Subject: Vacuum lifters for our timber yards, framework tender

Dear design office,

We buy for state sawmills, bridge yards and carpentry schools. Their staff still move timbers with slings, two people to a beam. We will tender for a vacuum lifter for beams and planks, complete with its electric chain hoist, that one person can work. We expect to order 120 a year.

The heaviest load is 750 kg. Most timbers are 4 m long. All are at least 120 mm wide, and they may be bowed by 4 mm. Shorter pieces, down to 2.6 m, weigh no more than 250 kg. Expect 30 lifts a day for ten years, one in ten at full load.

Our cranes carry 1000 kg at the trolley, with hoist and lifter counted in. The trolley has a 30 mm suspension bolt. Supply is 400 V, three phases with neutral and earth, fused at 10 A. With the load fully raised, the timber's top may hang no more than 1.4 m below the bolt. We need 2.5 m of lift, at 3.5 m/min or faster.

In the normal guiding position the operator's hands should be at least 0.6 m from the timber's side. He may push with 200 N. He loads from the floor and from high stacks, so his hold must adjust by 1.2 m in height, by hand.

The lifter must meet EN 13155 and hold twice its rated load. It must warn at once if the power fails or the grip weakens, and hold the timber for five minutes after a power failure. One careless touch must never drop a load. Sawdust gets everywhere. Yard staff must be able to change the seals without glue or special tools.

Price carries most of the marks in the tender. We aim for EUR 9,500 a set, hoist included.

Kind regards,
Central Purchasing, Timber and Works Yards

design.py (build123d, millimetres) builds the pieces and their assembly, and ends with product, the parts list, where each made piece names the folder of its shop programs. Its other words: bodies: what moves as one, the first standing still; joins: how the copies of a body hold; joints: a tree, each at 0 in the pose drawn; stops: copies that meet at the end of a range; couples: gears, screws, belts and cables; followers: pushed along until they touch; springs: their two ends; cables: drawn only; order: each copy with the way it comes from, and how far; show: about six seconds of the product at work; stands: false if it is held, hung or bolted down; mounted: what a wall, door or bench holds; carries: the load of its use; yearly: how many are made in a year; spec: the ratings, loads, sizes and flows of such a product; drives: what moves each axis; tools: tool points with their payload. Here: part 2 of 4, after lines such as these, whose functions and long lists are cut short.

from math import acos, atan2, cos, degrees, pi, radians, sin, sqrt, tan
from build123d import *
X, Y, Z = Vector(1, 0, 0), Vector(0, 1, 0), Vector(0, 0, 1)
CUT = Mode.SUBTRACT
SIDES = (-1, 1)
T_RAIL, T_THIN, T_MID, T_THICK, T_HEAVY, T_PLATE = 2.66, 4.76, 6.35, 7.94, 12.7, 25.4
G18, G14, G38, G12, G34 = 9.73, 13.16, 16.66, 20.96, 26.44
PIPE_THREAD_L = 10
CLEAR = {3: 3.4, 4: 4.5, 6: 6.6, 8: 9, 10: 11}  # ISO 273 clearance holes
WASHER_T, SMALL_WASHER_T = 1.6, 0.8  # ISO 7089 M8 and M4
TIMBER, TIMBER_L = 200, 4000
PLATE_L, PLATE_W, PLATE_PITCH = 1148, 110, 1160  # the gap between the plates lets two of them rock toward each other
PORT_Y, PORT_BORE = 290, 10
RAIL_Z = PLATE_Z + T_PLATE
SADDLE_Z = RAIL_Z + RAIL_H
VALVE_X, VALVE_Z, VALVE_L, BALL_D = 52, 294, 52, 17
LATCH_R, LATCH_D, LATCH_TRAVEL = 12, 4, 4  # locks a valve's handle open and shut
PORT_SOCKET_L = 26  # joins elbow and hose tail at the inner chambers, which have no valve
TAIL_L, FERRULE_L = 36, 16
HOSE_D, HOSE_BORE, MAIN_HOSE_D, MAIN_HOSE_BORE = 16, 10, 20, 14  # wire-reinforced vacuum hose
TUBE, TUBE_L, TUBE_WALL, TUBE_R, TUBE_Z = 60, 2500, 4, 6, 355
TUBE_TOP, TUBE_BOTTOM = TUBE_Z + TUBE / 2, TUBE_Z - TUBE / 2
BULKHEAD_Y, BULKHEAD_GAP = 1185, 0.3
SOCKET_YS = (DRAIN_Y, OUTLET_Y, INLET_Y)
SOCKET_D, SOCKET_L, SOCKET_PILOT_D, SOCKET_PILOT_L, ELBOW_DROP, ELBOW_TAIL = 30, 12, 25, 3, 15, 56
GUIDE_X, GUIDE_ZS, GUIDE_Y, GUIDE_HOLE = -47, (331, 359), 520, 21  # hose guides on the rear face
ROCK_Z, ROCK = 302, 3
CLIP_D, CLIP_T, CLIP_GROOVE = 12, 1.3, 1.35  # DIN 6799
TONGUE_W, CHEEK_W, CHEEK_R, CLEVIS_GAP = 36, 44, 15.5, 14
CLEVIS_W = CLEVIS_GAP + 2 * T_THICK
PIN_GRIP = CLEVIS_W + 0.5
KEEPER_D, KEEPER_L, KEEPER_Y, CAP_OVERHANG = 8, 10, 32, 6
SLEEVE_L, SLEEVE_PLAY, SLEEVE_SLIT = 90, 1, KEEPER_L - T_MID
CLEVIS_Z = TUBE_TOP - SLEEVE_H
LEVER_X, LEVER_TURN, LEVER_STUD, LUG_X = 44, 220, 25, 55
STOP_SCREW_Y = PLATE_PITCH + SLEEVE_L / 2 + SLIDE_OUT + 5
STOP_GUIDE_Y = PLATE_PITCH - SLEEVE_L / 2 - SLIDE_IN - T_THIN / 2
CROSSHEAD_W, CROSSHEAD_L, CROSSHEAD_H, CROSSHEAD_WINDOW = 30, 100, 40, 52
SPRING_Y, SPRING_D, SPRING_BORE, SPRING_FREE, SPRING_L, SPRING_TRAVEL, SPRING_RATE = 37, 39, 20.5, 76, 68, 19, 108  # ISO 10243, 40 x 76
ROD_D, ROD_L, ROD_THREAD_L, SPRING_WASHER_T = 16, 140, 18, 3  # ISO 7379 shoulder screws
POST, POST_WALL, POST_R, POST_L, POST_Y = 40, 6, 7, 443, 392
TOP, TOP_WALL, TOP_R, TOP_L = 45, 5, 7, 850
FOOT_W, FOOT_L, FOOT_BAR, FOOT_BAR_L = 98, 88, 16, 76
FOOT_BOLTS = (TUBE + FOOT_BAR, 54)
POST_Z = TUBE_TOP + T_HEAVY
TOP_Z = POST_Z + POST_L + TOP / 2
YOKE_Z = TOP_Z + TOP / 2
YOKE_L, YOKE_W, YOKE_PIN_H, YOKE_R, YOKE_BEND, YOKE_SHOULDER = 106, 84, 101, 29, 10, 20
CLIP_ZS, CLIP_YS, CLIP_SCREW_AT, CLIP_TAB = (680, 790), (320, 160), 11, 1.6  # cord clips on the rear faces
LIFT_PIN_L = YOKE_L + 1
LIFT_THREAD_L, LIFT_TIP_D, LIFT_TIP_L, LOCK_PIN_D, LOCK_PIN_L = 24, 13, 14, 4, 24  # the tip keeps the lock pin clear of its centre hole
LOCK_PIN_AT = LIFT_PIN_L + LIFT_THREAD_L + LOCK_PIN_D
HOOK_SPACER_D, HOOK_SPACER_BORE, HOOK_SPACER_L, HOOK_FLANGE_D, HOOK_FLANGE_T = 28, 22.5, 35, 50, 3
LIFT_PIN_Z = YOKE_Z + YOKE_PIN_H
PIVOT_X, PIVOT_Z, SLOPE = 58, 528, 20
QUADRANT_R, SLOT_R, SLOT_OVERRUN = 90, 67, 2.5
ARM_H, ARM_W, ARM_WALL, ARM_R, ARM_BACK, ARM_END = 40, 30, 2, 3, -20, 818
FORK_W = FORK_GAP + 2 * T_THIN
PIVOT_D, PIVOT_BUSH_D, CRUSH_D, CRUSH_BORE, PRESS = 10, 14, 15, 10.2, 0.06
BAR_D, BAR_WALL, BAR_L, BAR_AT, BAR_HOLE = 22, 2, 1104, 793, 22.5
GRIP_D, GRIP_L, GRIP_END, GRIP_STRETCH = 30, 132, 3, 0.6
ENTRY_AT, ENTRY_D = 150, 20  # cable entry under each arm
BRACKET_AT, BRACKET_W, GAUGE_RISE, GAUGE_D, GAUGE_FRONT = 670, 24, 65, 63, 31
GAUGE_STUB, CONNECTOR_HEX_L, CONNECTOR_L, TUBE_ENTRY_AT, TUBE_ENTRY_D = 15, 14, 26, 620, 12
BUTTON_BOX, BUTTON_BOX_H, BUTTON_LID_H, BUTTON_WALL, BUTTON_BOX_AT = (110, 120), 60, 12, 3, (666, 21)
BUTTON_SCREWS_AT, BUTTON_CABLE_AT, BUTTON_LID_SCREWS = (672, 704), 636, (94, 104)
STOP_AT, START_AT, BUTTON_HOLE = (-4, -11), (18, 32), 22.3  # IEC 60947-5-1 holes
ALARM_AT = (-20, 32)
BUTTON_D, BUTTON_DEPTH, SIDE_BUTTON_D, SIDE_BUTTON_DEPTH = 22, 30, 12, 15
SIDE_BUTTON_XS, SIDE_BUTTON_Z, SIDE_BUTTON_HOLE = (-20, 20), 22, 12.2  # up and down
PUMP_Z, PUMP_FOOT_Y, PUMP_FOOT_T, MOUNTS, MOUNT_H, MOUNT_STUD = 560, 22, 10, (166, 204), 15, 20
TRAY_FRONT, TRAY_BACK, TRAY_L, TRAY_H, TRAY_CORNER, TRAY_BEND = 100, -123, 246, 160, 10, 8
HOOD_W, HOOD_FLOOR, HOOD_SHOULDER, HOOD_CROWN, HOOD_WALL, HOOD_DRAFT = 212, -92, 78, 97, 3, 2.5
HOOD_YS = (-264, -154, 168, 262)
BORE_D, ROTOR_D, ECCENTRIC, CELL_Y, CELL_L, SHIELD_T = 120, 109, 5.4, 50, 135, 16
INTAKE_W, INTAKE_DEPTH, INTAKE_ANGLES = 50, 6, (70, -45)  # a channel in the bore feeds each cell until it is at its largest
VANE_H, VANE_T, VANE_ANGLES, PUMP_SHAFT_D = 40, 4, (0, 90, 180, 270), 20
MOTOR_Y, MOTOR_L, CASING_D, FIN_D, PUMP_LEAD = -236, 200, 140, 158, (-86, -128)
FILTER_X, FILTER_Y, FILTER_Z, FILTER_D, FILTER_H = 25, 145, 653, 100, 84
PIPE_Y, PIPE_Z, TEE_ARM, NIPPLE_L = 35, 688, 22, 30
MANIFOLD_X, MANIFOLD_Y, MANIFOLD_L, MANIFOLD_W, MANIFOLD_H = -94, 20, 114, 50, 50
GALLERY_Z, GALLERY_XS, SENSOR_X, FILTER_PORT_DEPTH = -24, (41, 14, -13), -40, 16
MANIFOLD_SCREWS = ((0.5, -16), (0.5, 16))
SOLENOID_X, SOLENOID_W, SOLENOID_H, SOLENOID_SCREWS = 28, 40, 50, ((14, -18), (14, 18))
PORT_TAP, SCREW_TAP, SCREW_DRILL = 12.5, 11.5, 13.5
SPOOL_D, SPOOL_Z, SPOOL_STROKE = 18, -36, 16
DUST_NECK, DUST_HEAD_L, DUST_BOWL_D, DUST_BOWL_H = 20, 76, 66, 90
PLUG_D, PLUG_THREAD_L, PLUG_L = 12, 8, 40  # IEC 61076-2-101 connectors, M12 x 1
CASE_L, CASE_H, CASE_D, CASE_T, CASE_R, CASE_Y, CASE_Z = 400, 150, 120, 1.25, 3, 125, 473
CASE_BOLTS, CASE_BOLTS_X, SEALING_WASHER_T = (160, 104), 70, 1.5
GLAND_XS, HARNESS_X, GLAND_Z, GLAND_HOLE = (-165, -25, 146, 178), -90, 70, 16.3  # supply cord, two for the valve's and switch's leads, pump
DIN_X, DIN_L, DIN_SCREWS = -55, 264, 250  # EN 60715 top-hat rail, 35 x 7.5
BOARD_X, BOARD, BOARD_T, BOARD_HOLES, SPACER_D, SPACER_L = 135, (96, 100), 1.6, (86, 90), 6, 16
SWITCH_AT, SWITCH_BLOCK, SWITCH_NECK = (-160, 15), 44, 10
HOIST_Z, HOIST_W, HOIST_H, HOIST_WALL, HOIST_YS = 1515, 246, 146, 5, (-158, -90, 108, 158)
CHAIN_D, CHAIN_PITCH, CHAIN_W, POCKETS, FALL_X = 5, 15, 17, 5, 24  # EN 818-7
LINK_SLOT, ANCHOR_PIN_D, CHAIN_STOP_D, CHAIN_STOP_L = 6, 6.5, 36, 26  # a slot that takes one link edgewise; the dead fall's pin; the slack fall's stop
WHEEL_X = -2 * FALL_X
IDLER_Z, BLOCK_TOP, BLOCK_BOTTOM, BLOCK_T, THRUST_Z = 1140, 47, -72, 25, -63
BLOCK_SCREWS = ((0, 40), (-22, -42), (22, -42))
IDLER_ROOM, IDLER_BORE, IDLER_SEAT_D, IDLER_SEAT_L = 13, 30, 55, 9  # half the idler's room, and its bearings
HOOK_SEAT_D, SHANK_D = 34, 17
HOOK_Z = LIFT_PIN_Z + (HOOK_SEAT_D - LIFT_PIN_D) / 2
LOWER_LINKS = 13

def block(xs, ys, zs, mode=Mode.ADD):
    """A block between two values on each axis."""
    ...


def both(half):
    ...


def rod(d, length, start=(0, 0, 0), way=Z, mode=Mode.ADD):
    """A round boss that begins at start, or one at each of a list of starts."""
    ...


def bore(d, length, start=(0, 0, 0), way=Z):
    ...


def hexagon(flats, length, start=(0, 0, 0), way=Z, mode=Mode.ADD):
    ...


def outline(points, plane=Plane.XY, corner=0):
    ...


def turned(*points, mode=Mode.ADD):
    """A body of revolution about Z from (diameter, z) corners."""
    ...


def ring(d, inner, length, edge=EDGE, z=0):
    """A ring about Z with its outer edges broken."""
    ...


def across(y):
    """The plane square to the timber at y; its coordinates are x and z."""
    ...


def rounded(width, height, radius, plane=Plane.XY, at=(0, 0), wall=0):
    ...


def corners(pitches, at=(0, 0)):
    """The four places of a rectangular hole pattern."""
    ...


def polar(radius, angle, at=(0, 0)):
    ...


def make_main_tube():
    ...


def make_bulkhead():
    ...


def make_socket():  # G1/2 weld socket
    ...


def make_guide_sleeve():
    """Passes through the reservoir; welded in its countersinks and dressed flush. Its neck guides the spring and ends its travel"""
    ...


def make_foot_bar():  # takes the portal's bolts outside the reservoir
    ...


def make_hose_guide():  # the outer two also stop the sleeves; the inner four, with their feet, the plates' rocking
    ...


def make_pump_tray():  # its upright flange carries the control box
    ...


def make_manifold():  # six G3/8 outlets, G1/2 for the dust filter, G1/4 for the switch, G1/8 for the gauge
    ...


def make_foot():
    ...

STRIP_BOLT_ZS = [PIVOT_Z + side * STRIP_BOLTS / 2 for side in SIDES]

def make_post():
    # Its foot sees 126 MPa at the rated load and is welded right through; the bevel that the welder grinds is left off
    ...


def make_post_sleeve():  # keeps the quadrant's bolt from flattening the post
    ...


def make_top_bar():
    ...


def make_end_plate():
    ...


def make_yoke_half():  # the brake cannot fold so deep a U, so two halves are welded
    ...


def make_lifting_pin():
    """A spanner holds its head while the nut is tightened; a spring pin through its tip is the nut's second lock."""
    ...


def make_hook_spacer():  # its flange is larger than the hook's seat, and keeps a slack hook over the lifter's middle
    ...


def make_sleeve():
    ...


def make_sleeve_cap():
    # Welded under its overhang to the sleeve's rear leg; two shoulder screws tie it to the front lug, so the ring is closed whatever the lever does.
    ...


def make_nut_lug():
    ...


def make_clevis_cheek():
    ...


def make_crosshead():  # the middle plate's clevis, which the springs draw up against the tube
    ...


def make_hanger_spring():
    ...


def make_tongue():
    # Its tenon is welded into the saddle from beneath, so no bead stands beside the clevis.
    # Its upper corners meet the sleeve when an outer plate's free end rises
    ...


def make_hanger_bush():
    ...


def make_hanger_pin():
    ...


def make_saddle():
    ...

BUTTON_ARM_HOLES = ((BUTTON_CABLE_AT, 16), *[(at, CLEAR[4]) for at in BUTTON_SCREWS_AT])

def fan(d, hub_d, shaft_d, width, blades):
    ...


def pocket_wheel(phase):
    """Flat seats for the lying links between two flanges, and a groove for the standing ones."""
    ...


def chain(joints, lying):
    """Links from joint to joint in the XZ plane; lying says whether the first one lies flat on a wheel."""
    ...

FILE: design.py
UPPER_LINKS = round((HOIST_Z - IDLER_Z) / CHAIN_PITCH) - LOWER_LINKS
WRAP = [180 * k / POCKETS for k in range(POCKETS + 1)]
SLACK_LINKS, SLACK_ANGLE = 16, 260


def make_load_chain():
    """The load fall's upper half, the turn over the chain wheel and the slack fall."""
    rise = [(-FALL_X, -k * CHAIN_PITCH) for k in range(UPPER_LINKS, 0, -1)]
    turn = [polar(FALL_X, angle, (WHEEL_X, 0)) for angle in WRAP]
    return chain(rise + turn + [polar(k * CHAIN_PITCH, SLACK_ANGLE, turn[-1]) for k in range(1, SLACK_LINKS + 1)], False)


def make_chain_stop():  # pinned through the slack fall's last link; it cannot enter the housing, so the chain cannot run out
    with BuildPart() as part:
        rod(CHAIN_STOP_D, CHAIN_STOP_L, (0, 0, CHAIN_PITCH - CHAIN_D - 1), -Z)
        chamfer(part.edges().filter_by(GeomType.CIRCLE), 2)
        block(both(CHAIN_W / 2 + 0.5), both(LINK_SLOT / 2), (-CHAIN_D, CHAIN_PITCH), CUT)
        rod(CHAIN_D, LINK_SLOT, (0, -LINK_SLOT / 2, CHAIN_D / 2 + 0.2), Y)
    return part.part


def make_anchor_chain():
    return chain([(FALL_X, k * CHAIN_PITCH) for k in range(-UPPER_LINKS, 2)], False)


def make_hook_chain():
    """The lower half of both falls, round the idler."""
    fall = [k * CHAIN_PITCH for k in range(1, LOWER_LINKS + 1)]
    return chain([(-FALL_X, z) for z in fall[::-1]] + [polar(FALL_X, 180 + angle) for angle in WRAP] + [(FALL_X, z) for z in fall], True)


def block_shell(counterbored):
    side = [(30, BLOCK_BOTTOM), (39, 0), (38, BLOCK_TOP)]
    with BuildPart() as part:
        extrude(outline(side + [(-x, z) for x, z in side[::-1]], Plane.XZ, 5), BLOCK_T, -Y)
        chamfer(part.faces().sort_by(Axis.Y)[0].edges(), 3.5)
        extrude(outline([(13, -60), (25, 0), (25, 30), (-25, 30), (-25, 0), (-13, -60)], across(-BLOCK_T), 5), 0.8, Y, mode=CUT)
        bore(68, IDLER_ROOM, way=-Y)  # room for idler, bearing, chain and the hook's nut
        bore(IDLER_SEAT_D, IDLER_ROOM + IDLER_SEAT_L, way=-Y)
        for x in both(FALL_X):
            block((x - 9.5, x + 9.5), (-10, 0), (0, BLOCK_TOP), CUT)
        bore(30, 26, (0, 0, THRUST_Z))
        bore(SHANK_D + 0.2, THRUST_Z - BLOCK_BOTTOM, (0, 0, BLOCK_BOTTOM))
        for x, z in BLOCK_SCREWS:
            bore(5, BLOCK_T, (x, 0, z), -Y)
            if counterbored:
                bore(9, 7, (x, -BLOCK_T, z), Y)
    return part.part


def make_front_shell():
    return block_shell(True)


def make_rear_shell():
    return block_shell(False)


def make_block_screw():
    return screw(5, 40, 8.5, 5, 4)


def make_block_buffer():
    with BuildPart() as part:
        extrude(rounded(72, 42, 8), 22)
        fillet(part.faces().sort_by(Axis.Z)[-1].edges(), 2)
        for x in both(FALL_X):
            bore(19, 22, (x, 0, 0))
    return part.part


def make_idler():
    with BuildPart() as part:
        pocket_wheel(0)
        for side in SIDES:
            rod(IDLER_BORE, IDLER_SEAT_L, (0, side * (IDLER_ROOM - 0.5), 0), Y * side)
    return part.part


# Sections round the hook's seat: angle, depth, width; and up its neck: x, z, heading, depth, width
HOOK_BOW = ((160, 7, 7), (195, 14, 12), (232, 19, 16), (270, 23, 18), (315, 26, 19), (360, 28, 20), (395, 26, 20))
HOOK_NECK = ((10, 38, 120, 23, 20), (1, 58, 98, 22, 21), (0, 73, 90, 22, 22))


def make_hook():
    sections = [(*polar(HOOK_SEAT_D / 2 - 0.6 + depth / 2, angle), angle + 90, depth, width) for angle, depth, width in HOOK_BOW]
    neck_top = HOOK_NECK[-1][1]
    with BuildPart() as part:
        for x, z, heading, depth, width in sections + list(HOOK_NECK):
            with BuildSketch(Plane((x, 0, z), x_dir=Y, z_dir=(cos(radians(heading)), 0, sin(radians(heading))))):
                RectangleRounded(width, depth, 0.42 * width)
        loft()
        bore(HOOK_SEAT_D, 30, (0, -15, 0), Y)
        rod(SHANK_D, IDLER_Z + THRUST_Z + 23 - HOOK_Z - neck_top, (0, 0, neck_top))
    return part.part


def make_hook_latch():
    with BuildPart() as part:
        extrude(outline([(-11.2, 72), (-20, 72), (-24, 13), (-19, 13), (-11.2, 58)], Plane.XZ, 1.5), 6, both=True)
    return part.part


def make_hook_nut():
    with BuildPart() as part:
        ring(28, SHANK_D, 14, 1)
    return part.part


def bearing(inner, outer, width):
    """A sealed bearing, with the step of its seals on both faces."""
    a, b = inner + (outer - inner) * 0.3, outer - (outer - inner) * 0.25
    with BuildPart() as part:
        ring(outer, inner, width)
        for z in (0, width - 0.4):
            turned((a, z), (b, z), (b, z + 0.4), (a, z + 0.4), mode=CUT)
    return part.part


def make_shaft_bearing():  # 6201
    return bearing(12, 32, 10)


def make_wheel_bearing():  # 6904
    return bearing(20, 37, 9)


def make_idler_bearing():  # 16006
    return bearing(IDLER_BORE, IDLER_SEAT_D, IDLER_SEAT_L)


def make_thrust_bearing():  # 51103
    return bearing(SHANK_D, 30, 9)


# ---------------------------------------------------------------- vacuum pump (one bought unit)

def hood_section(y, inset=0):
    """Sides that are drafted both ways from the mould's parting at the shaft's height, and a crowned top."""
    waist, floor, shoulder = HOOD_W / 2 - inset, HOOD_FLOOR + inset, HOOD_SHOULDER - inset
    x = waist - HOOD_DRAFT
    with BuildSketch(across(y)) as sketch:
        with BuildLine():
            Polyline((-x, shoulder), (-waist, 0), (-x, floor), (x, floor), (waist, 0), (x, shoulder))
            ThreePointArc((x, shoulder), (0, HOOD_CROWN - inset), (-x, shoulder))
        make_face()
        fillet(sketch.vertices().sort_by(Axis.X)[1:-1], 16 - inset / 2)
    return sketch.sketch


def hood(rows, closed=0):
    """A shell through rows of (y, inset), with a channel along its crown; closed is the way in which its last row is shut."""
    ys = (rows[0][0], rows[-1][0])
    with BuildPart() as room:
        loft([hood_section(y - closed * HOOD_WALL * (y == ys[1]), inset + HOOD_WALL) for y, inset in rows], ruled=True)
        block(both(22 + HOOD_WALL), ys, (HOOD_CROWN - 7 - HOOD_WALL, HOOD_CROWN), CUT)
    loft([hood_section(y, inset) for y, inset in rows], ruled=True)
    block(both(22), ys, (HOOD_CROWN - 7, HOOD_CROWN + 1), CUT)
    add(room.part, mode=CUT)


def end_hood(seam, face):
    way = 1 if face > seam else -1
    hood(((seam, 0.8), (seam + way * 2, 0), (face - way * 55, 1.5), (face - way * 12, 5), (face - way * 4, 8), (face, 14)), way)


def make_pump_hood():
    with BuildPart() as part:
        hood(((HOOD_YS[1], 0), (HOOD_YS[2], 0)))
        side = HOOD_W / 2 - HOOD_DRAFT - 0.3
        loft([rounded(190, 112, 10, Plane.YZ.offset(side), (22, -28)), rounded(80, 92, 8, Plane.YZ.offset(side + 12), (-28, -30))])
        extrude(rounded(42, 34, 4, Plane.YZ.offset(side), (143, -26)), 6)
        block(both(58), (-91, 135), (HOOD_FLOOR, HOOD_FLOOR + HOOD_WALL), CUT)  # for the foot
        bore(37, HOOD_CROWN, (FILTER_X, FILTER_Y, 0))
        bore(10, -HOOD_FLOOR, (*PUMP_LEAD, 0), -Z)
        rod(16, 6, (0, 55, HOOD_CROWN - 8))  # boss for a transport eye
        bore(8, 6, (0, 55, HOOD_CROWN - 7))
    return part.part


def make_motor_hood():
    with BuildPart() as part:
        end_hood(HOOD_YS[1], HOOD_YS[0])
        with BuildPart(mode=Mode.PRIVATE) as pads:  # raised on the crown, on both sides of the channel
            loft([hood_section(HOOD_YS[0] + y, inset) for y, inset in ((10, 4.5), (16, 2), (72, -1))], ruled=True)
            loft([hood_section(HOOD_YS[0] + y, inset) for y, inset in ((10, 7), (16, 6), (72, 3))], ruled=True, mode=CUT)
            block(both(86), HOOD_YS[:2], (HOOD_SHOULDER - 8, HOOD_CROWN + 2), Mode.INTERSECT)
            block(both(30), HOOD_YS[:2], (0, HOOD_CROWN + 2), CUT)
        add(pads.part)
        with Locations((0, HOOD_YS[1] - 50, HOOD_FLOOR)), GridLocations(12, 0, 11, 1):
            Box(6, 66, 20, mode=CUT)  # air inlet underneath
    return part.part


def make_end_hood():
    with BuildPart() as part:
        end_hood(HOOD_YS[2], HOOD_YS[3])
        with Locations(across(HOOD_YS[3])), GridLocations(0, 12, 1, 10):
            Box(140, 6, 10, mode=CUT)  # air outlet
    return part.part


PUMP_FOOT_Z = TUBE_TOP + T_MID + MOUNT_H


def make_pump_foot():
    top = PUMP_Z - PUMP_FOOT_Z - 84
    with BuildPart() as part:
        extrude(rounded(MOUNTS[0] + 40, MOUNTS[1] + 40, 8), PUMP_FOOT_T)
        chamfer(part.faces().sort_by(Axis.Z)[-1].edges(), 3)
        loft([rounded(128, 232, 10, Plane.XY.offset(PUMP_FOOT_T)), rounded(104, 216, 10, Plane.XY.offset(top))])
        for y in (-72, 0, 72):  # ribs
            extrude(outline([(-96, PUMP_FOOT_T), (96, PUMP_FOOT_T), (50, top - 16), (-50, top - 16)], across(y)), 3, both=True)
        loft([rounded(118, 222, 6), rounded(94, 206, 6, Plane.XY.offset(top - 4))], mode=CUT)
        with GridLocations(*MOUNTS, 2, 2):
            Hole(4)
    return part.part


def finned(y, length, z):
    """A ribbed casing along Y on a flat foot."""
    with BuildSketch(across(y)) as sketch:
        with Locations((0, z)):
            Circle(CASING_D / 2)
            with PolarLocations(0, 20, 9):
                Rectangle(FIN_D / 2, 4, align=(Align.MIN, Align.CENTER))
        with Locations((0, -84)):
            Rectangle(84, 30, align=(Align.CENTER, Align.MIN))
    extrude(sketch.sketch, length, Y)


def make_pump_motor():  # frame, stator, end shields and terminal box
    with BuildPart() as part:
        finned(MOTOR_Y, MOTOR_L, 0)
        block((PUMP_LEAD[0] - 13, -60), (PUMP_LEAD[1] - 22, PUMP_LEAD[1] + 50), both(36))
        bore(81, MOTOR_L - 28, (0, MOTOR_Y + 14, 0), Y)
        bore(47, MOTOR_L, (0, MOTOR_Y, 0), Y)
    return part.part


def make_motor_rotor():
    with BuildPart() as part:
        rod(PUMP_SHAFT_D, -MOTOR_Y - 2, (0, MOTOR_Y, 0), Y)
        rod(80, MOTOR_L - 80, (0, MOTOR_Y + 40, 0), Y)
    return part.part


def make_coupling_fan():  # jaw coupling that carries the cooling fan
    with BuildPart() as part:
        fan(150, 56, PUMP_SHAFT_D, 24, 10)
        ring(44, PUMP_SHAFT_D, 56, 1, -16)
    return part.part


def make_pump_cylinder():
    inlet = (FILTER_X, FILTER_Y, FILTER_Z - PUMP_Z)
    with BuildPart() as part:
        finned(CELL_Y, CELL_L, -ECCENTRIC)
        rod(36, 50, inlet, -Z)
        rod(36, 36, (-42, CELL_Y + 40, 40))  # exhaust silencer
        bore(BORE_D, CELL_L, (0, CELL_Y, -ECCENTRIC), Y)
        with BuildSketch(across(FILTER_Y)):
            Polygon((0, 0), *[polar(2 * CASING_D, angle) for angle in sorted(INTAKE_ANGLES)], align=None)
            with Locations((0, -ECCENTRIC)):
                Circle(BORE_D / 2 + INTAKE_DEPTH, mode=Mode.INTERSECT)
        extrude(amount=INTAKE_W / 2, both=True, mode=CUT)
        bore(20, 60, inlet, -Z)
        bore(G34, PORT_TAP, inlet, -Z)
        bore(18, 56, (-42, CELL_Y + 40, 20))
    return part.part


def make_end_shield():
    with BuildPart() as part:
        rod(CASING_D, 10, (0, 0, -ECCENTRIC), Y)
        rod(62, SHIELD_T, way=Y)
        for angle in range(0, 360, 60):
            x, z = polar(CASING_D / 2 - 6, angle, (0, -ECCENTRIC))
            hexagon(10, 4, (x, 10, z), Y)
        bore(PUMP_SHAFT_D + 0.4, SHIELD_T, way=Y)
        bore(47, 14, (0, SHIELD_T, 0), -Y)
    return part.part


def make_pump_rotor():
    with BuildPart() as part:
        with BuildSketch(across(CELL_Y + 0.1)):
            Circle(ROTOR_D / 2)
            with PolarLocations(ROTOR_D / 2 - VANE_H - 1, len(VANE_ANGLES)):
                Rectangle(ROTOR_D, VANE_T + 0.1, align=(Align.MIN, Align.CENTER), mode=CUT)
        extrude(amount=CELL_L - 0.2, dir=Y)
        rod(PUMP_SHAFT_D, CELL_Y + CELL_L + SHIELD_T - 2, (0, 2, 0), Y)
    return part.part


def make_vane():  # carbon; its origin is the centre of its round tip
    with BuildPart() as part:
        block((VANE_T / 2 - VANE_H, 0), (0.1, CELL_L - 0.1), both(VANE_T / 2))
        rod(VANE_T, CELL_L - 0.2, (0, 0.1, 0), Y)
    return part.part


def vane_reach(angle):
    """From the rotor's axis to the centre of a vane's tip that lies on the bore."""
    return sqrt((BORE_D / 2 - VANE_T / 2) ** 2 - (ECCENTRIC * cos(radians(angle))) ** 2) - ECCENTRIC * sin(radians(angle))


def make_pump_bearing():  # 6204
    return bearing(PUMP_SHAFT_D, 47, 14)


def make_rubber_mount():
    with BuildPart() as part:
        rod(30, MOUNT_H)
        rod(8, MOUNT_H + 2 * MOUNT_STUD, (0, 0, -MOUNT_STUD))
    return part.part


# ---------------------------------------------------------------- filter, valves and fittings

FILTER_PORT = (0, PIPE_Y + TEE_ARM + NIPPLE_L - FILTER_Y, PIPE_Z - FILTER_Z)


def make_filter_bowl():
    rim = FILTER_H - 10
    with BuildPart() as part:
        turned((0, -PIPE_THREAD_L), (G34, -PIPE_THREAD_L), (G34, 0), (34, 0), (34, 5), (FILTER_D - 8, 5), (FILTER_D, 9), (FILTER_D, rim), (0, rim))
        rod(30, 20, FILTER_PORT, Y)
        for angle in (35, 155, 275):  # lid clips
            with Locations(Rot(0, 0, angle)):
                block((FILTER_D / 2 - 1, FILTER_D / 2 + 4), both(5), (40, rim - 6))
        bore(FILTER_D - 3, rim, (0, 0, 10))
        bore(20, 20, (0, 0, -PIPE_THREAD_L))
        bore(G12, 22, FILTER_PORT, Y)
    return part.part


def make_filter_lid():
    with BuildPart() as part:
        turned((0, 0), (FILTER_D, 0), (FILTER_D, -5), (FILTER_D + 4, -5), (FILTER_D + 4, 7), (FILTER_D, 10), (FILTER_D - 10, 10), (FILTER_D - 16, 6), (0, 6))
    return part.part


def make_filter_cartridge():  # pleated paper
    with BuildPart() as part:
        extrude(outline([polar(33 - 7 * (k % 2), 7.5 * k) for k in range(48)]), FILTER_H - 20)
        Hole(19)
    return part.part


def make_pipe_nipple():
    with BuildPart() as part:
        rod(G12, NIPPLE_L + 2 * PIPE_THREAD_L, (0, 0, -PIPE_THREAD_L))
        hexagon(24, 10, (0, 0, NIPPLE_L / 2 - 5))
        Hole(7)
    return part.part


def make_pipe_tee():
    with BuildPart() as part:
        rod(25, 2 * TEE_ARM, (-TEE_ARM, 0, 0), X)
        rod(24, TEE_ARM, way=Y)
        for way in (X, -X, Y):
            rod(28, 7, way * TEE_ARM, -way)
            bore(G12, PIPE_THREAD_L + 1, way * TEE_ARM, -way)
        bore(16, 2 * TEE_ARM, (-TEE_ARM, 0, 0), X)
        bore(15, TEE_ARM, way=Y)
    return part.part


def fitting(thread, flats, height):
    """A male pipe thread under a hexagon that stands on z = 0."""
    rod(thread, PIPE_THREAD_L, way=-Z)
    hexagon(flats, height)


def barb(hose_d, hose_bore, start, length, way=Z):
    """A barb that stretches the hose's bore, inside the ferrule that is crimped on its outside."""
    tip = Vector(start) + way * length
    rod(hose_d + 3, FERRULE_L, tip, -way)
    bore(hose_d, FERRULE_L - 1.5, tip, -way)
    rod(hose_bore + 0.5, length, start, way)


def make_test_plug():
    with BuildPart() as part:
        fitting(G12, 24, 9)
        rod(15, 34)
        hexagon(17, 8, (0, 0, 20))
        rod(11, 48)
    return part.part


def make_relief_valve():
    with BuildPart() as part:
        fitting(G12, 24, 8)
        rod(28, 30, (0, 0, 8))
        hexagon(30, 12, (0, 0, 22))
        rod(18, 24, (0, 0, 38))
        bore(9, 10, (0, 0, 52))
    return part.part


CHECK_L = 62


def make_check_valve():
    with BuildPart() as part:
        fitting(G12, 27, 30)
        barb(MAIN_HOSE_D, MAIN_HOSE_BORE, (0, 0, 30), CHECK_L - 30)
        Hole(6)
    return part.part


def make_socket_elbow():
    with BuildPart() as part:
        fitting(G12, 24, 4)
        rod(23, ELBOW_DROP + 11)
        barb(MAIN_HOSE_D, MAIN_HOSE_BORE, (0, 0, ELBOW_DROP), ELBOW_TAIL, X)
        bore(13, PIPE_THREAD_L + ELBOW_DROP + 7, (0, 0, -PIPE_THREAD_L))
        bore(12, ELBOW_TAIL, (0, 0, ELBOW_DROP), X)
    return part.part


def make_check_elbow():  # shuts the reservoir at its own socket, whatever befalls the pump's hose; its sprung disc is left off
    with BuildPart() as part:
        add(make_socket_elbow())
        bore(19, ELBOW_DROP + 2, (0, 0, 6))  # the disc's chamber, behind its seat
    return part.part


def make_drain_plug():
    with BuildPart() as part:
        fitting(G12, 24, 8)
    return part.part


ELBOW_H, ELBOW_REACH = VALVE_Z - RAIL_Z, VALVE_X - VALVE_L / 2


def make_port_elbow():
    with BuildPart() as part:
        fitting(G38, 19, 16)
        rod(18, ELBOW_H)
        rod(22, 14, (0, 0, ELBOW_H - 26))
        with Locations((0, 0, ELBOW_H)):
            Sphere(10.5)
        rod(G38, ELBOW_REACH + PIPE_THREAD_L, (0, 0, ELBOW_H), X)
        bore(PORT_BORE + 1, PIPE_THREAD_L + ELBOW_H + 5.5, (0, 0, -PIPE_THREAD_L))
        bore(PORT_BORE, ELBOW_REACH + PIPE_THREAD_L, (0, 0, ELBOW_H), X)
    return part.part


def make_valve_body():
    with BuildPart() as part:
        hexagon(20, VALVE_L, (-VALVE_L / 2, 0, 0), X)
        rod(25, 26, (-13, 0, 0), X)
        rod(13, 18)
        rod(32, 3, (0, 0, 14))  # latch plate, with a hole for open and one for shut
        bore(LATCH_D + 0.4, 3, [(LATCH_R, 0, 14), (0, -LATCH_R, 14)])
        Sphere(BALL_D / 2 + 0.05, mode=CUT)
        bore(7.1, 18)
        bore(PORT_BORE, VALVE_L, (-VALVE_L / 2, 0, 0), X)
        for side in SIDES:
            bore(G38, PIPE_THREAD_L + 2, (side * VALVE_L / 2, 0, 0), X * -side)
    return part.part


def make_valve_ball():  # with its stem and the handle's nut
    with BuildPart() as part:
        Sphere(BALL_D / 2)
        rod(7, 19)
        block(both(2.4), both(2.4), (19, 30))
        hexagon(8, 3, (0, 0, 30))
        bore(PORT_BORE, BALL_D, (-BALL_D / 2, 0, 0), X)
    return part.part


def make_valve_handle():
    wing = [(7, 19), (23, 22), (24, 34), (16, 34), (7, 29)]
    with BuildPart() as part:
        extrude(outline(wing + [(-x, z) for x, z in wing[::-1]], Plane.XZ, 2), 3.5, both=True)
        rod(17, 11, (0, 0, 19))
        rod(9, 14, (LATCH_R, 0, 20))
        bore(LATCH_D + 0.1, 15, (LATCH_R, 0, 19))
        block(both(2.4), both(2.4), (19, 30), CUT)
    return part.part


def make_valve_latch():  # must be drawn before the handle turns; its spring is left off
    with BuildPart() as part:
        rod(LATCH_D, 20, (LATCH_R, 0, 14.5))
        rod(9, 7, (LATCH_R, 0, 34))
    return part.part


def make_port_socket():
    with BuildPart() as part:
        hexagon(20, PORT_SOCKET_L, way=X)
        bore(G38, PORT_SOCKET_L, way=X)
    return part.part


def make_hose_tail():
    with BuildPart() as part:
        fitting(G38, 19, 6)
        barb(HOSE_D, HOSE_BORE, (0, 0, 0), TAIL_L)
        Hole(HOSE_BORE / 2 - 0.7)
    return part.part


DUST_X, DUST_OUTLET = DUST_NECK + DUST_HEAD_L / 2, DUST_NECK + DUST_HEAD_L


def make_dust_filter():  # its head: in from the manifold to the outside of the element, out from its core
    with BuildPart() as part:
        rod(G12, PIPE_THREAD_L + DUST_NECK, (-PIPE_THREAD_L, 0, 0), X)
        hexagon(24, 10, way=X)
        rod(32, DUST_HEAD_L, (DUST_NECK, 0, 0), X)
        rod(DUST_BOWL_D + 4, 26, (DUST_X, 0, -20))
        bore(14, PIPE_THREAD_L + DUST_X - 18, (-PIPE_THREAD_L, 0, 0), X)
        bore(12, 24, (DUST_X - 24, 0, -20))
        bore(16, 24, (DUST_X, 0, -20))
        bore(14, DUST_HEAD_L / 2, (DUST_X, 0, 0), X)
        bore(G12, PORT_TAP, (DUST_OUTLET, 0, 0), -X)
    return part.part


def make_dust_bowl():  # unscrews by hand; its thread is left off
    with BuildPart() as part:
        rod(DUST_BOWL_D, DUST_BOWL_H, way=-Z)
        fillet(part.edges().sort_by(Axis.Z)[0], 8)
        bore(DUST_BOWL_D - 6, DUST_BOWL_H - 6, way=-Z)
    return part.part


def make_dust_element():
    with BuildPart() as part:
        rod(34, DUST_BOWL_H - 6, way=-Z)
        Hole(12)
    return part.part


# On the valve's rear face: the barbs for the plates and for the reservoir, and the connectors of both coils and of the contact
VALVE_TAILS = [(-SOLENOID_W / 2 - TAIL_L, y, z) for y, z in ((0, -13), (SPOOL_STROKE, SPOOL_Z))]
VALVE_SOCKETS = [(-16, -65, SPOOL_Z), (-16, 65, SPOOL_Z), (-SOLENOID_W / 2, -38, -14)]


def make_solenoid_valve():  # vents through the silencer; a coil at each end lets the reservoir's vacuum draw the spool that way
    with BuildPart() as part:
        block(both(SOLENOID_W / 2), both(50), (-SOLENOID_H, 0))
        for side in SIDES:
            extrude(rounded(32, 32, 4, across(side * 50), (0, SPOOL_Z)), 30, Y * side)
        for x, y, z in VALVE_TAILS:
            barb(MAIN_HOSE_D, MAIN_HOSE_BORE, (0, y, z), -x, -X)
        rod(20, 44, (0, -SPOOL_STROKE, SPOOL_Z), -X)
        rod(PLUG_D, PLUG_THREAD_L, VALVE_SOCKETS, -X)
        bore(SPOOL_D + 0.1, 94, (0, -47, SPOOL_Z), Y)
        bore(12, -SPOOL_Z - 7, (0, 0, SPOOL_Z))
        bore(12, SOLENOID_W / 2 + TAIL_L, VALVE_TAILS + [(VALVE_TAILS[0][0], -SPOOL_STROKE, SPOOL_Z)], X)
        bore(CLEAR[6], SOLENOID_H, [(x, y, 0) for x, y in SOLENOID_SCREWS], -Z)
    return part.part


def make_valve_spool():
    with BuildPart() as part:
        turned((3, -31), (SPOOL_D, -31), (SPOOL_D, -6), (7, -6), (7, 22), (SPOOL_D, 22), (SPOOL_D, 47), (3, 47))
    return part.part


SWITCH_L = 50


def make_vacuum_switch():
    with BuildPart() as part:
        fitting(G14, 22, 16)
        rod(24, SWITCH_L - 16, (0, 0, 16))
        rod(PLUG_D, PLUG_THREAD_L, (0, 0, SWITCH_L))
    return part.part


def make_lead_connector():  # keyed, and moulded onto its lead
    with BuildPart() as part:
        turned((PLUG_D, 0), (15, 0), (15, 12), (13, 13), (13, 30), (8, 32), (7, PLUG_L), (0, PLUG_L), (0, PLUG_THREAD_L + 1), (PLUG_D, PLUG_THREAD_L + 1))
    return part.part


def make_tube_fitting():
    with BuildPart() as part:
        fitting(G18, 12, 6)
        rod(11, 18)
        Hole(2)
    return part.part


def make_port_screen():  # mesh
    with BuildPart() as part:
        rod(30, 0.6)
        with GridLocations(4.5, 4.5, 3, 3):
            Box(4, 4, 2, mode=CUT)
    return part.part


def make_gauge_connector():  # clamps the gauge to its bracket, and takes the tube in a sealed collet
    with BuildPart() as part:
        hexagon(17, CONNECTOR_HEX_L)
        rod(11, CONNECTOR_L)
        bore(G14, PORT_TAP)
        bore(6, 11, (0, 0, CONNECTOR_L), -Z)
        Hole(2)
    return part.part


def make_gauge_case():
    with BuildPart() as part:
        rod(G14, GAUGE_STUB, way=-Z)
        hexagon(17, 4)
        turned((0, 4), (GAUGE_D - 8, 4), (GAUGE_D - 2, 7), (GAUGE_D - 2, GAUGE_FRONT - 6), (GAUGE_D, GAUGE_FRONT - 6), (GAUGE_D, GAUGE_FRONT),
               (GAUGE_D - 4, GAUGE_FRONT), (GAUGE_D - 4, GAUGE_FRONT - 5), (0, GAUGE_FRONT - 5))
    return part.part


def make_gauge_dial():
    with BuildPart() as part:
        rod(GAUGE_D - 4, 1)
        with Locations((0, 0, 1)), PolarLocations(24, 11, -45, 297):
            Box(6, 0.8, 0.6, mode=CUT)
        rod(2, 2.5)
    return part.part


def make_gauge_needle():
    with BuildPart() as part:
        extrude(outline([(-7, -1.4), (23, -0.4), (23, 0.4), (-7, 1.4)]), 0.8)
        rod(6, 1.5)
        Hole(1)
    return part.part


def make_gauge_window():
    with BuildPart() as part:
        rod(GAUGE_D - 4, 1.5)
    return part.part


# ---------------------------------------------------------------- levers, grips and controls

def clamp_lever(length):
    turned((0, 0), (17, 0), (17, 7), (20, 7), (19, 25), (15, 29), (0, 29))
    rows = ((0, 20, 15, 13), (0.45 * length, 25, 11, 9), (0.85 * length, 29, 13, 10), (length, 30, 9, 7))
    loft([rounded(width, height, 3, Plane.YZ.offset(x), (0, z)) for x, z, width, height in rows])


def make_slide_lever():
    with BuildPart() as part:
        clamp_lever(66)
        rod(10, LEVER_STUD, way=-Z)
    return part.part


def make_handle_lever():
    with BuildPart() as part:
        clamp_lever(78)
        bore(10, 17)
    return part.part


def make_grip():
    with BuildPart() as part:
        rod(GRIP_D, GRIP_L, (0, 0, GRIP_END), -Z)
        fillet(part.edges().filter_by(GeomType.CIRCLE), 3)
        bore(BAR_D - GRIP_STRETCH, GRIP_L, way=-Z)
    return part.part


def make_arm_cap():
    with BuildPart() as part:
        extrude(rounded(ARM_W, ARM_H, ARM_R, Plane.YZ), 4)
        chamfer(part.faces().sort_by(Axis.X)[-1].edges(), 1)
        extrude(rounded(ARM_W - 2 * ARM_WALL + PRESS, ARM_H - 2 * ARM_WALL + PRESS, 3, Plane.YZ, wall=2), -11)  # barbed ribs
    return part.part


def grommet(hole, wall, inner, lip=1.5):
    outer = hole + 2 * lip
    with BuildPart() as part:
        turned((inner, -lip), (outer, -lip), (outer, 0), (hole, 0), (hole, wall), (outer, wall), (outer, wall + lip), (inner, wall + lip))
    return part.part


def make_grommet():
    return grommet(ENTRY_D, ARM_WALL, inner=16)


def make_tube_grommet():
    return grommet(TUBE_ENTRY_D, ARM_WALL, inner=7)


def make_cord_grip():
    return grommet(BUTTON_ARM_HOLES[0][1], ARM_WALL + BUTTON_WALL, inner=8)


def make_hose_grommet():
    return grommet(GUIDE_HOLE, T_THIN, inner=HOSE_D + 1)


BUTTON_BASE_H = BUTTON_BOX_H - BUTTON_LID_H
BUTTON_CORNERS = corners(BUTTON_LID_SCREWS)


def make_button_box():
    with BuildPart() as part:
        extrude(rounded(*BUTTON_BOX, 4), BUTTON_WALL)
        extrude(rounded(*BUTTON_BOX, 4, wall=BUTTON_WALL), BUTTON_BASE_H)
        for x, y in BUTTON_CORNERS:
            rod(12, BUTTON_BASE_H, (x, y, 0))
            bore(4, 12, (x, y, BUTTON_BASE_H), -Z)
        for at, d in BUTTON_ARM_HOLES:
            bore(d, BUTTON_WALL, (at - BUTTON_BOX_AT[0], -BUTTON_BOX_AT[1], 0))
        for x in SIDE_BUTTON_XS:
            bore(SIDE_BUTTON_HOLE, BUTTON_WALL, (x, BUTTON_BOX[1] / 2, SIDE_BUTTON_Z), -Y)
        extrude(rounded(86, 34, 3, across(-BUTTON_BOX[1] / 2), (0, 24)), 1, Y, mode=CUT)
        knock_outs = [(x, 1 - BUTTON_BOX[1] / 2, 24) for x in both(20)]
        rod(24, 0.8, knock_outs, -Y)
        bore(20, 0.8, knock_outs, -Y)
        rod(12, 14, (-BUTTON_BOX[0] / 2, -36, 38), -X)  # blanked cable entry
    return part.part


def make_button_lid():
    with BuildPart() as part:
        extrude(rounded(*BUTTON_BOX, 4), -BUTTON_WALL)
        extrude(rounded(*BUTTON_BOX, 4, wall=BUTTON_WALL), -BUTTON_LID_H)
        for x, y in BUTTON_CORNERS:
            rod(12, BUTTON_LID_H, (x, y, 0), -Z)
            bore(CLEAR[4], BUTTON_LID_H, (x, y, 0), -Z)
            bore(8.5, 4, (x, y, 0), -Z)
        for at in (STOP_AT, START_AT, ALARM_AT):
            bore(BUTTON_HOLE, BUTTON_WALL, (*at, 0), -Z)
    return part.part


def ring_nut(d, outer):
    with BuildPart() as part:
        extrude(outline([polar(outer / 2 - 0.7 * (k % 2), 15 * k) for k in range(24)]), 5)
        Hole(d / 2)
    return part.part

def make_panel_nut():
    return ring_nut(BUTTON_D, 29)


def make_side_button_nut():
    return ring_nut(SIDE_BUTTON_D, 17)


def make_stop_button():
    with BuildPart() as part:
        turned((0, 0), (40, 0), (40, 14), (35, 14), (35, 17), (40, 17), (40, 31), (35, 35), (0, 36))
        rod(BUTTON_D, BUTTON_DEPTH, way=-Z)
    return part.part


def make_suction_button():
    with BuildPart() as part:
        turned((0, 0), (29, 0), (29, 8), (24, 9), (24, 12), (21, 14), (0, 14.5))
        rod(BUTTON_D, BUTTON_DEPTH, way=-Z)
    return part.part


def make_side_button():
    with BuildPart() as part:
        turned((0, 0), (17, 0), (16, 2.5), (11, 2.5), (11, 4.5), (0, 5))
        rod(SIDE_BUTTON_D, SIDE_BUTTON_DEPTH, way=-Z)
    return part.part


def make_release_button():  # its cap lies 4 down in a guard collar, where only a fingertip reaches it
    with BuildPart() as part:
        turned((0, 0), (26, 0), (26, 8), (25, 9), (21, 9), (21, 2.5), (13, 2.5), (13, 4.5), (0, 5))
        rod(SIDE_BUTTON_D, SIDE_BUTTON_DEPTH, way=-Z)
    return part.part


def make_alarm_lamp():  # flashes and sounds
    with BuildPart() as part:
        turned((0, 0), (29, 0), (29, 5), (26, 8), (0, 8))
        rod(BUTTON_D, BUTTON_DEPTH, way=-Z)
        with Locations((0, 0, 8)), PolarLocations(6, 6):
            Hole(1, 2)
    return part.part


HARNESS_L = 62


def make_harness_socket():
    with BuildPart() as part:
        hexagon(27, 4)
        rod(BUTTON_D, 14, way=-Z)
        rod(20, 18)
        block((0, 11), both(1.5), (4, 18))  # key
    return part.part


def make_harness_connector():
    with BuildPart() as part:
        turned((0, 18), (20, 18), (20, 5), (27, 5), (27, 26), (24, 28), (24, 48), (19, 52), (17, HARNESS_L), (0, HARNESS_L))
        block((0, 11), both(1.5), (5, 18), CUT)
    return part.part


def make_main_switch():
    with BuildPart() as part:
        extrude(rounded(48, 48, 4), 5)
        rod(38, 14)
        block(both(5), both(19), (14, 28))
        rod(BUTTON_D, SWITCH_NECK + 6, way=-Z)
    return part.part


def make_switch_block():  # the main switch's contacts, which latch on behind its nut
    with BuildPart() as part:
        extrude(rounded(SWITCH_BLOCK, SWITCH_BLOCK, 4), -SWITCH_BLOCK)
        bore(BUTTON_D, 6, way=-Z)
    return part.part


def make_din_rail():
    half = [(13.5, 0), (13.5, 6.5), (17.5, 6.5), (17.5, 7.5), (12.5, 7.5), (12.5, 1)]
    with BuildPart() as part:
        extrude(outline(half + [(-y, z) for y, z in half[::-1]], Plane.YZ), DIN_L / 2, both=True)
        with GridLocations(DIN_SCREWS, 0, 2, 1):
            Hole(CLEAR[4] / 2)
    return part.part


def rail_device(width, height, depth, poles):
    """A stepped case with a row of screw terminals on each shoulder; its claws reach behind the rail's flanges."""
    with BuildPart() as part:
        block(both(width / 2), both(height / 2), (5, depth - 14))
        block(both(width / 2), both(height / 4), (depth - 14, depth))
        block(both(width), both(17.5), (6.5, 7.5), CUT)
        block(both(width), both(16.9), (5, 6.5), CUT)
        with Locations((0, 0, depth - 14)), GridLocations(width / poles, 0.75 * height, poles, 2):
            Hole(2, 5)
    return part.part


def make_terminals():
    return rail_device(94, 56, 48, 18)


def make_motor_breaker():
    return rail_device(54, 90, 82, 4)


def make_pump_contactor():
    return rail_device(45, 58, 64, 4)


def make_power_supply():
    return rail_device(35, 90, 60, 4)


def make_gland():
    with BuildPart() as part:
        turned((0, -8), (16, -8), (16, 0), (15.2, 0), (15.2, 5.5), (21.2, 5.5), (21.2, 19), (15.2, 25), (0, 25))
        hexagon(19, 3.5)
        Hole(5.1)
    return part.part


def make_cord_clip():
    with BuildPart() as part:
        block(both(4.5), (0, CLIP_SCREW_AT + 4.5), (0, CLIP_TAB))
        rod(14, 9, (-4.5, 0, 7.5), X)
        bore(10, 9, (-4.5, 0, 7.5), X)
        bore(CLEAR[4], CLIP_TAB, (0, CLIP_SCREW_AT, 0))
    return part.part


def make_timber():
    with BuildPart() as part:
        block(both(TIMBER / 2), both(TIMBER_L / 2), (0, TIMBER))
    return part.part


# ---------------------------------------------------------------- fasteners

FLATS = {4: 7, 8: 13, 16: 24}


def screw(d, length, head_d, head_h, key, crown=None):
    """A round head on z = 0 with a socket; crown is the diameter to which a domed head narrows."""
    with BuildPart() as part:
        shoulder = [(head_d, 0.3 * head_h), ((head_d + crown) / 2 + 0.8, 0.7 * head_h), (crown, head_h)] if crown else [(head_d, head_h)]
        turned((0, -length), (d, -length), (d, 0), (head_d, 0), *shoulder, (0, head_h))
        hexagon(key, head_h / 2, (0, 0, head_h), -Z, CUT)
    return part.part


def nut(d, height, collar=0):
    with BuildPart() as part:
        hexagon(FLATS[d], height)
        rod(0.88 * FLATS[d], height + collar)
        Hole(d / 2)
    return part.part


def washer(inner, outer, thickness):
    with BuildPart() as part:
        rod(outer, thickness)
        Hole(inner / 2)
    return part.part


def bolt(d, length, head_h):
    with BuildPart() as part:
        rod(d, length, way=-Z)
        hexagon(FLATS[d], head_h)
    return part.part


def make_foot_bolt():
    return bolt(8, 30, 5.3)


def make_saddle_screw():
    with BuildPart() as part:
        turned((0, -20), (8, -20), (8, -4.96), (17.9, 0), (0, 0))
        hexagon(5, 3.5, way=-Z, mode=CUT)
    return part.part


def shoulder_screw(d, length, thread_d, thread_l, head_d, head_h, key):
    """ISO 7379."""
    with BuildPart() as part:
        turned((0, -length - thread_l), (thread_d, -length - thread_l), (thread_d, -length), (d - 0.04, -length), (d - 0.04, 0),
               (head_d, 0), (head_d, head_h - 1), (head_d - 2, head_h), (0, head_h))
        hexagon(key, 0.6 * head_h, (0, 0, head_h), -Z, CUT)
    return part.part


def make_pivot_screw():
    return shoulder_screw(PIVOT_D, 40, 8, 13, 16, 7, 5)


def make_keeper_screw():
    return shoulder_screw(KEEPER_D, KEEPER_L, 6, 11, 13, 5.5, 4)


def make_hanger_screw():
    return shoulder_screw(ROD_D, ROD_L, 12, ROD_THREAD_L, 24, 11, 8)


NECK_L, NECK_WASHER_T, CLAMP_BOLT_L = 6, 2.5, 60  # DIN 603 M10 on an ISO 7089 M14 washer


def make_clamp_bolt():
    """Its square neck passes the washer and ends inside the outer quadrant's slot."""
    with BuildPart() as part:
        turned((0, -CLAMP_BOLT_L), (10, -CLAMP_BOLT_L), (10, 0), (24, 0), (24, 1), (18, 3.4), (10, 4.7), (0, 5))
        block(both(5), both(5), (-NECK_L, 0))
    return part.part


def make_lock_pin():  # its slit is left off
    with BuildPart() as part:
        ring(LOCK_PIN_D + PRESS, 2.4, LOCK_PIN_L, z=-LOCK_PIN_L / 2)
    return part.part


def make_pin_clip():
    with BuildPart() as part:
        rod(23, CLIP_T)
        Hole(CLIP_D / 2)
        block((0, 12), both(5.1), (0, CLIP_T), CUT)
    return part.part


def make_rail_screw():
    return screw(6, 16, 10.5, 3.3, 4, 5.5)


def make_stop_screw():
    return screw(6, 8, 10, 6, 5)


def make_manifold_screw():
    return screw(6, 60, 10, 6, 5)


def make_quadrant_bolt():
    return screw(8, 60, 14, 4.4, 5, 7)


def make_clip_screw():
    return screw(4, 6, 7.6, 2.2, 2.5, 3.5)


def make_lid_screw():
    return screw(4, 12, 7.6, 2.2, 2.5, 3.5)


def make_control_box_screw():
    return screw(6, 16, 10.5, 3.3, 4, 5.5)


def make_board_screw():
    return screw(3, 6, 5.7, 1.65, 2, 2.8)


def make_button_box_screw():
    return screw(4, 12, 7, 4, 3)


def make_button_lid_screw():
    return screw(4, 16, 7, 4, 3)


def make_m4_lock_nut():
    return nut(4, 3.2, 1.8)


def make_m8_lock_nut():
    return nut(8, 6.8, 2.4)


def make_m16_lock_nut():
    return nut(16, 14.8, 4.8)


def make_gland_nut():
    return nut(16, 8)


def make_m4_washer():
    return washer(4.3, 9, SMALL_WASHER_T)


def make_m8_washer():
    return washer(8.4, 16, WASHER_T)


def make_m10_washer():
    return washer(10.5, 20, 2)


def make_m14_washer():
    return washer(15, 28, NECK_WASHER_T)


def make_spring_washer():
    return washer(17, 50, SPRING_WASHER_T)


def make_sealing_washer():
    return washer(6.4, 14, SEALING_WASHER_T)


def make_m16_washer():
    return washer(17, 30, 3)


# ---------------------------------------------------------------- places

def facing(origin, way, x_dir=None):
    """A place whose z axis points the given way."""
    return Plane(origin, x_dir=x_dir or (Y if way.X else X), z_dir=way).location


def copies(piece, places):
    return [place * piece for place in places]


PLATES = [Pos(0, k * PLATE_PITCH, 0) for k in (-1, 0, 1)]
SLEEVES = PLATES[::2]
CHEEKS = [facing((side * CLEVIS_GAP / 2, 0, ROCK_Z), X * side, Y * side) for side in SIDES]
PINS = [plate * facing((width / 2, 0, ROCK_Z), -X) for plate, width in zip(PLATES, (CLEVIS_W, CROSSHEAD_W, CLEVIS_W))]
SPRINGS = [Pos(0, y, TUBE_TOP) for y in both(SPRING_Y)]
POSTS = [Pos(0, side * POST_Y, 0) for side in SIDES]
ARMS = [post * Pos(PIVOT_X, 0, PIVOT_Z) * Rot(0, SLOPE, 0) for post in POSTS]
PORTS = [plate * Pos(0, side * PORT_Y, 0) for plate in PLATES for side in SIDES]
VALVES = [port * facing((VALVE_X, 0, VALVE_Z), Y * side) for port, side in zip(PORTS[::5], SIDES)]  # at the outer chambers only
OUTLET_XS = [ELBOW_REACH + length for length in [VALVE_L] + 4 * [PORT_SOCKET_L] + [VALVE_L]]
SOCKETS = [facing((0, y, TUBE_BOTTOM - SOCKET_L), -Z, -X) for y in SOCKET_YS]
GUIDES = [facing((-TUBE / 2, side * y + T_THIN / 2, TUBE_Z), -Y) for y in (STOP_GUIDE_Y, GUIDE_Y, PLATE_PITCH - GUIDE_Y) for side in SIDES]
GUIDE_EYES = [(k, z) for k in range(1, len(GUIDES) + 1) for z in GUIDE_ZS]
PIVOTS = [arm_place * facing((0, side * FORK_W / 2, 0), Y * side) for side, arm_place in zip(SIDES, ARMS)]
CLAMPS = [pivot * Pos(SLOT_R, 0, 0) for pivot in PIVOTS]
FOOT_BOLT_PLACES = [post * Pos(x, y, POST_Z) for post in POSTS for x, y in corners(FOOT_BOLTS)]
STRIP_BOLT_PLACES = [post * facing((POST / 2 + T_MID, 0, z), X) for post in POSTS for z in STRIP_BOLT_ZS]
MOUNT_PLACES = [Pos(x, y, TUBE_TOP + T_MID) for x, y in corners(MOUNTS, (0, PUMP_FOOT_Y))]
HOIST, BLOCK, PUMP = Pos(0, 0, HOIST_Z), Pos(0, 0, IDLER_Z), Pos(0, 0, PUMP_Z)
CHAIN_END = HOIST * Pos(WHEEL_X - FALL_X, 0, 0) * Rot(0, 270 - SLACK_ANGLE, 0) * Pos(0, 0, -SLACK_LINKS * CHAIN_PITCH)
FILTER = Pos(FILTER_X, FILTER_Y, FILTER_Z)
MANIFOLD = Pos(MANIFOLD_X, MANIFOLD_Y, TUBE_TOP)
SOLENOID = MANIFOLD * Pos(SOLENOID_X, 0, -MANIFOLD_H)
GAUGE_PORT, SWITCH_PORT = (MANIFOLD * facing((SENSOR_X, side * MANIFOLD_W / 2, GALLERY_Z), Y * side, Z) for side in SIDES)
DUST = MANIFOLD * Pos(-MANIFOLD_L / 2, 0, GALLERY_Z) * Rot(0, 0, 180)
DUST_ELBOW = DUST * facing((DUST_OUTLET, 0, 0), X)
LEAD_CONNECTORS = [SOLENOID * facing(at, -X) for at in VALVE_SOCKETS] + [SWITCH_PORT * Pos(0, 0, SWITCH_L)]
LIFT_PIN = facing((0, -YOKE_L / 2, LIFT_PIN_Z), Y)
BAR = ARMS[0] * Pos(BAR_AT, POST_Y, (BAR_D - BAR_HOLE) / 2)
BRACKET = ARMS[0] * facing((BRACKET_AT, 0, ARM_H / 2 + GAUGE_RISE), X)
GAUGE = BRACKET * Pos(0, 0, T_THIN)
BUTTONS = ARMS[1] * Pos(*BUTTON_BOX_AT, ARM_H / 2)
SIDE_BUTTONS = [BUTTONS * facing((x, BUTTON_BOX[1] / 2, SIDE_BUTTON_Z), Y) for x in SIDE_BUTTON_XS]
CORD_CLIPS = [facing((-POST / 2, POST_Y, z), -X, Z) for z in CLIP_ZS] + [facing((-TOP / 2, y, TOP_Z), -X, -Y) for y in CLIP_YS]
CASE = facing((TRAY_BACK, CASE_Y, CASE_Z), -X, -Y)
DIN = CASE * Pos(0, 0, CASE_T)
ALARM = CASE * Pos(BOARD_X, 0, SPACER_L)
DOOR = CASE * Pos(0, 0, CASE_D)
GLANDS = [CASE * facing((x, -CASE_H / 2, GLAND_Z), -Y) for x in GLAND_XS]
HARNESS = CASE * facing((HARNESS_X, -CASE_H / 2, GLAND_Z), -Y)
OVER = Rot(180, 0, 0)
ARM_OUT, ARM_UP = X.rotate(Axis.Y, SLOPE), Z.rotate(Axis.Y, SLOPE)

if __name__ == "__main__":
    assembly = Compound(children=[
        Pos(0, 0, TUBE_Z) * make_main_tube(),  # Main tube-1
        *copies(make_bulkhead(), [facing((0, side * BULKHEAD_Y, TUBE_Z - BULKHEAD_GAP), Y * side) for side in SIDES]),  # Bulkhead
        *copies(make_socket(), [Pos(0, y, TUBE_BOTTOM) for y in SOCKET_YS]),  # Socket
        *copies(make_foot_bar(), [post * Pos(x, 0, TUBE_TOP - FOOT_BAR / 2) for post in POSTS for x in both(FOOT_BOLTS[0] / 2)]),  # Foot bar
        *copies(make_guide_sleeve(), [place * Pos(0, 0, -TUBE) for place in SPRINGS]),  # Guide sleeve
        Pos(0, 0, TUBE_BOTTOM) * make_crosshead(),  # Crosshead-1
        *copies(make_hanger_spring(), SPRINGS),  # Hanger spring
        *copies(make_spring_washer(), [place * Pos(0, 0, SPRING_L) for place in SPRINGS]),  # Spring washer
        *copies(make_hanger_screw(), [place * Pos(0, 0, SPRING_L + SPRING_WASHER_T) for place in SPRINGS]),  # Hanger screw
        *copies(make_hose_guide(), GUIDES),  # Hose guide
        *copies(make_hose_grommet(), [GUIDES[k - 1] * Pos(GUIDE_X + TUBE / 2, z - TUBE_Z, 0) for k, z in GUIDE_EYES]),  # Hose grommet
        Pos(0, PUMP_FOOT_Y, TUBE_TOP) * make_pump_tray(),  # Pump tray-1
        *copies(make_stop_screw(), [Pos(0, side * STOP_SCREW_Y, TUBE_TOP) for side in SIDES]),  # Stop screw
        SOCKETS[0] * make_drain_plug(),  # Drain plug-1
        *copies(make_socket_elbow(), [SOCKETS[1], DUST_ELBOW]),  # Socket elbow
        SOCKETS[2] * make_check_elbow(),  # Check elbow-1
        MANIFOLD * make_manifold(),  # Manifold-1
        *copies(make_manifold_screw(), [MANIFOLD * Pos(x, y, -MANIFOLD_H) * OVER for x, y in MANIFOLD_SCREWS]
                + [SOLENOID * Pos(x, y, -SOLENOID_H) * OVER for x, y in SOLENOID_SCREWS]),  # Manifold screw
        DUST * make_dust_filter(),  # Dust filter-1
        DUST * Pos(DUST_X, 0, -20) * make_dust_element(),  # Dust element-1
        DUST * Pos(DUST_X, 0, -20) * make_dust_bowl(),  # Dust bowl-1
        SOLENOID * make_solenoid_valve(),  # Solenoid valve-1
        SOLENOID * facing((0, 0, SPOOL_Z), Y) * make_valve_spool(),  # Valve spool-1
        GAUGE_PORT * make_tube_fitting(),  # Tube fitting-1
        SWITCH_PORT * make_vacuum_switch(),  # Vacuum switch-1
        *copies(make_lead_connector(), LEAD_CONNECTORS),  # Lead connector

        *copies(make_foot(), [post * Pos(0, 0, TUBE_TOP) for post in POSTS]),  # Foot
        *copies(make_foot_bolt(), [place * Pos(0, 0, WASHER_T) for place in FOOT_BOLT_PLACES]),  # Foot bolt
        *copies(make_post(), [post * Pos(0, 0, POST_Z) for post in POSTS]),  # Post
        *copies(make_post_sleeve(), [place * Pos(0, 0, -T_MID - POST) for place in STRIP_BOLT_PLACES]),  # Post sleeve
        Pos(0, 0, TOP_Z) * make_top_bar(),  # Top bar-1
        *copies(make_end_plate(), [facing((0, side * TOP_L / 2, TOP_Z), Y * side, X * -side) for side in SIDES]),  # End plate
        *copies(make_yoke_half(), [Pos(0, 0, YOKE_Z) * Rot(0, 0, turn) for turn in (0, 180)]),  # Yoke half
        *copies(make_cord_clip(), CORD_CLIPS),  # Cord clip
        *copies(make_clip_screw(), [place * Pos(0, CLIP_SCREW_AT, CLIP_TAB) for place in CORD_CLIPS]),  # Clip screw
        *copies(make_hook_spacer(), [facing((0, side * (YOKE_L / 2 - T_MID - HOOK_SPACER_L), LIFT_PIN_Z), Y * side) for side in SIDES]),  # Hook spacer
        LIFT_PIN * make_lifting_pin(),  # Lifting pin-1
        LIFT_PIN * Pos(0, 0, LIFT_PIN_L) * make_m16_washer(),  # M16 washer-1
        LIFT_PIN * Pos(0, 0, LIFT_PIN_L + 3) * make_m16_lock_nut(),  # M16 lock nut-1
        LIFT_PIN * facing((0, 0, LOCK_PIN_AT), X) * make_lock_pin(),  # Lock pin-1

        *copies(make_sleeve(), [place * Pos(0, 0, CLEVIS_Z) for place in SLEEVES]),  # Sleeve
        *copies(make_sleeve_cap(), [place * Pos(0, 0, TUBE_TOP) for place in SLEEVES]),  # Sleeve cap
        *copies(make_nut_lug(), [place * Pos(LEVER_X, 0, TUBE_TOP - SLEEVE_SLIT - T_HEAVY) for place in SLEEVES]),  # Nut lug
        *copies(make_slide_lever(), [place * Pos(LEVER_X, 0, TUBE_TOP + T_MID) * Rot(0, 0, LEVER_TURN) for place in SLEEVES]),  # Slide lever
        *copies(make_keeper_screw(), [place * Pos(LEVER_X, y, TUBE_TOP + T_MID) for place in SLEEVES for y in both(KEEPER_Y)]),  # Keeper screw
        *copies(make_clevis_cheek(), [sleeve * place for sleeve in SLEEVES for place in CHEEKS]),  # Clevis cheek
        *copies(make_hanger_pin(), PINS),  # Hanger pin
        *copies(make_pin_clip(), [place * Pos(0, 0, PIN_GRIP) for place in PINS]),  # Pin clip
        *copies(make_tongue(), [plate * facing((-T_HEAVY / 2, 0, ROCK_Z), X) for plate in PLATES]),  # Tongue
        *copies(make_hanger_bush(), [plate * facing((-T_HEAVY / 2, 0, ROCK_Z), X) for plate in PLATES]),  # Hanger bush
        *copies(make_saddle(), [plate * Pos(0, 0, SADDLE_Z) for plate in PLATES]),  # Saddle
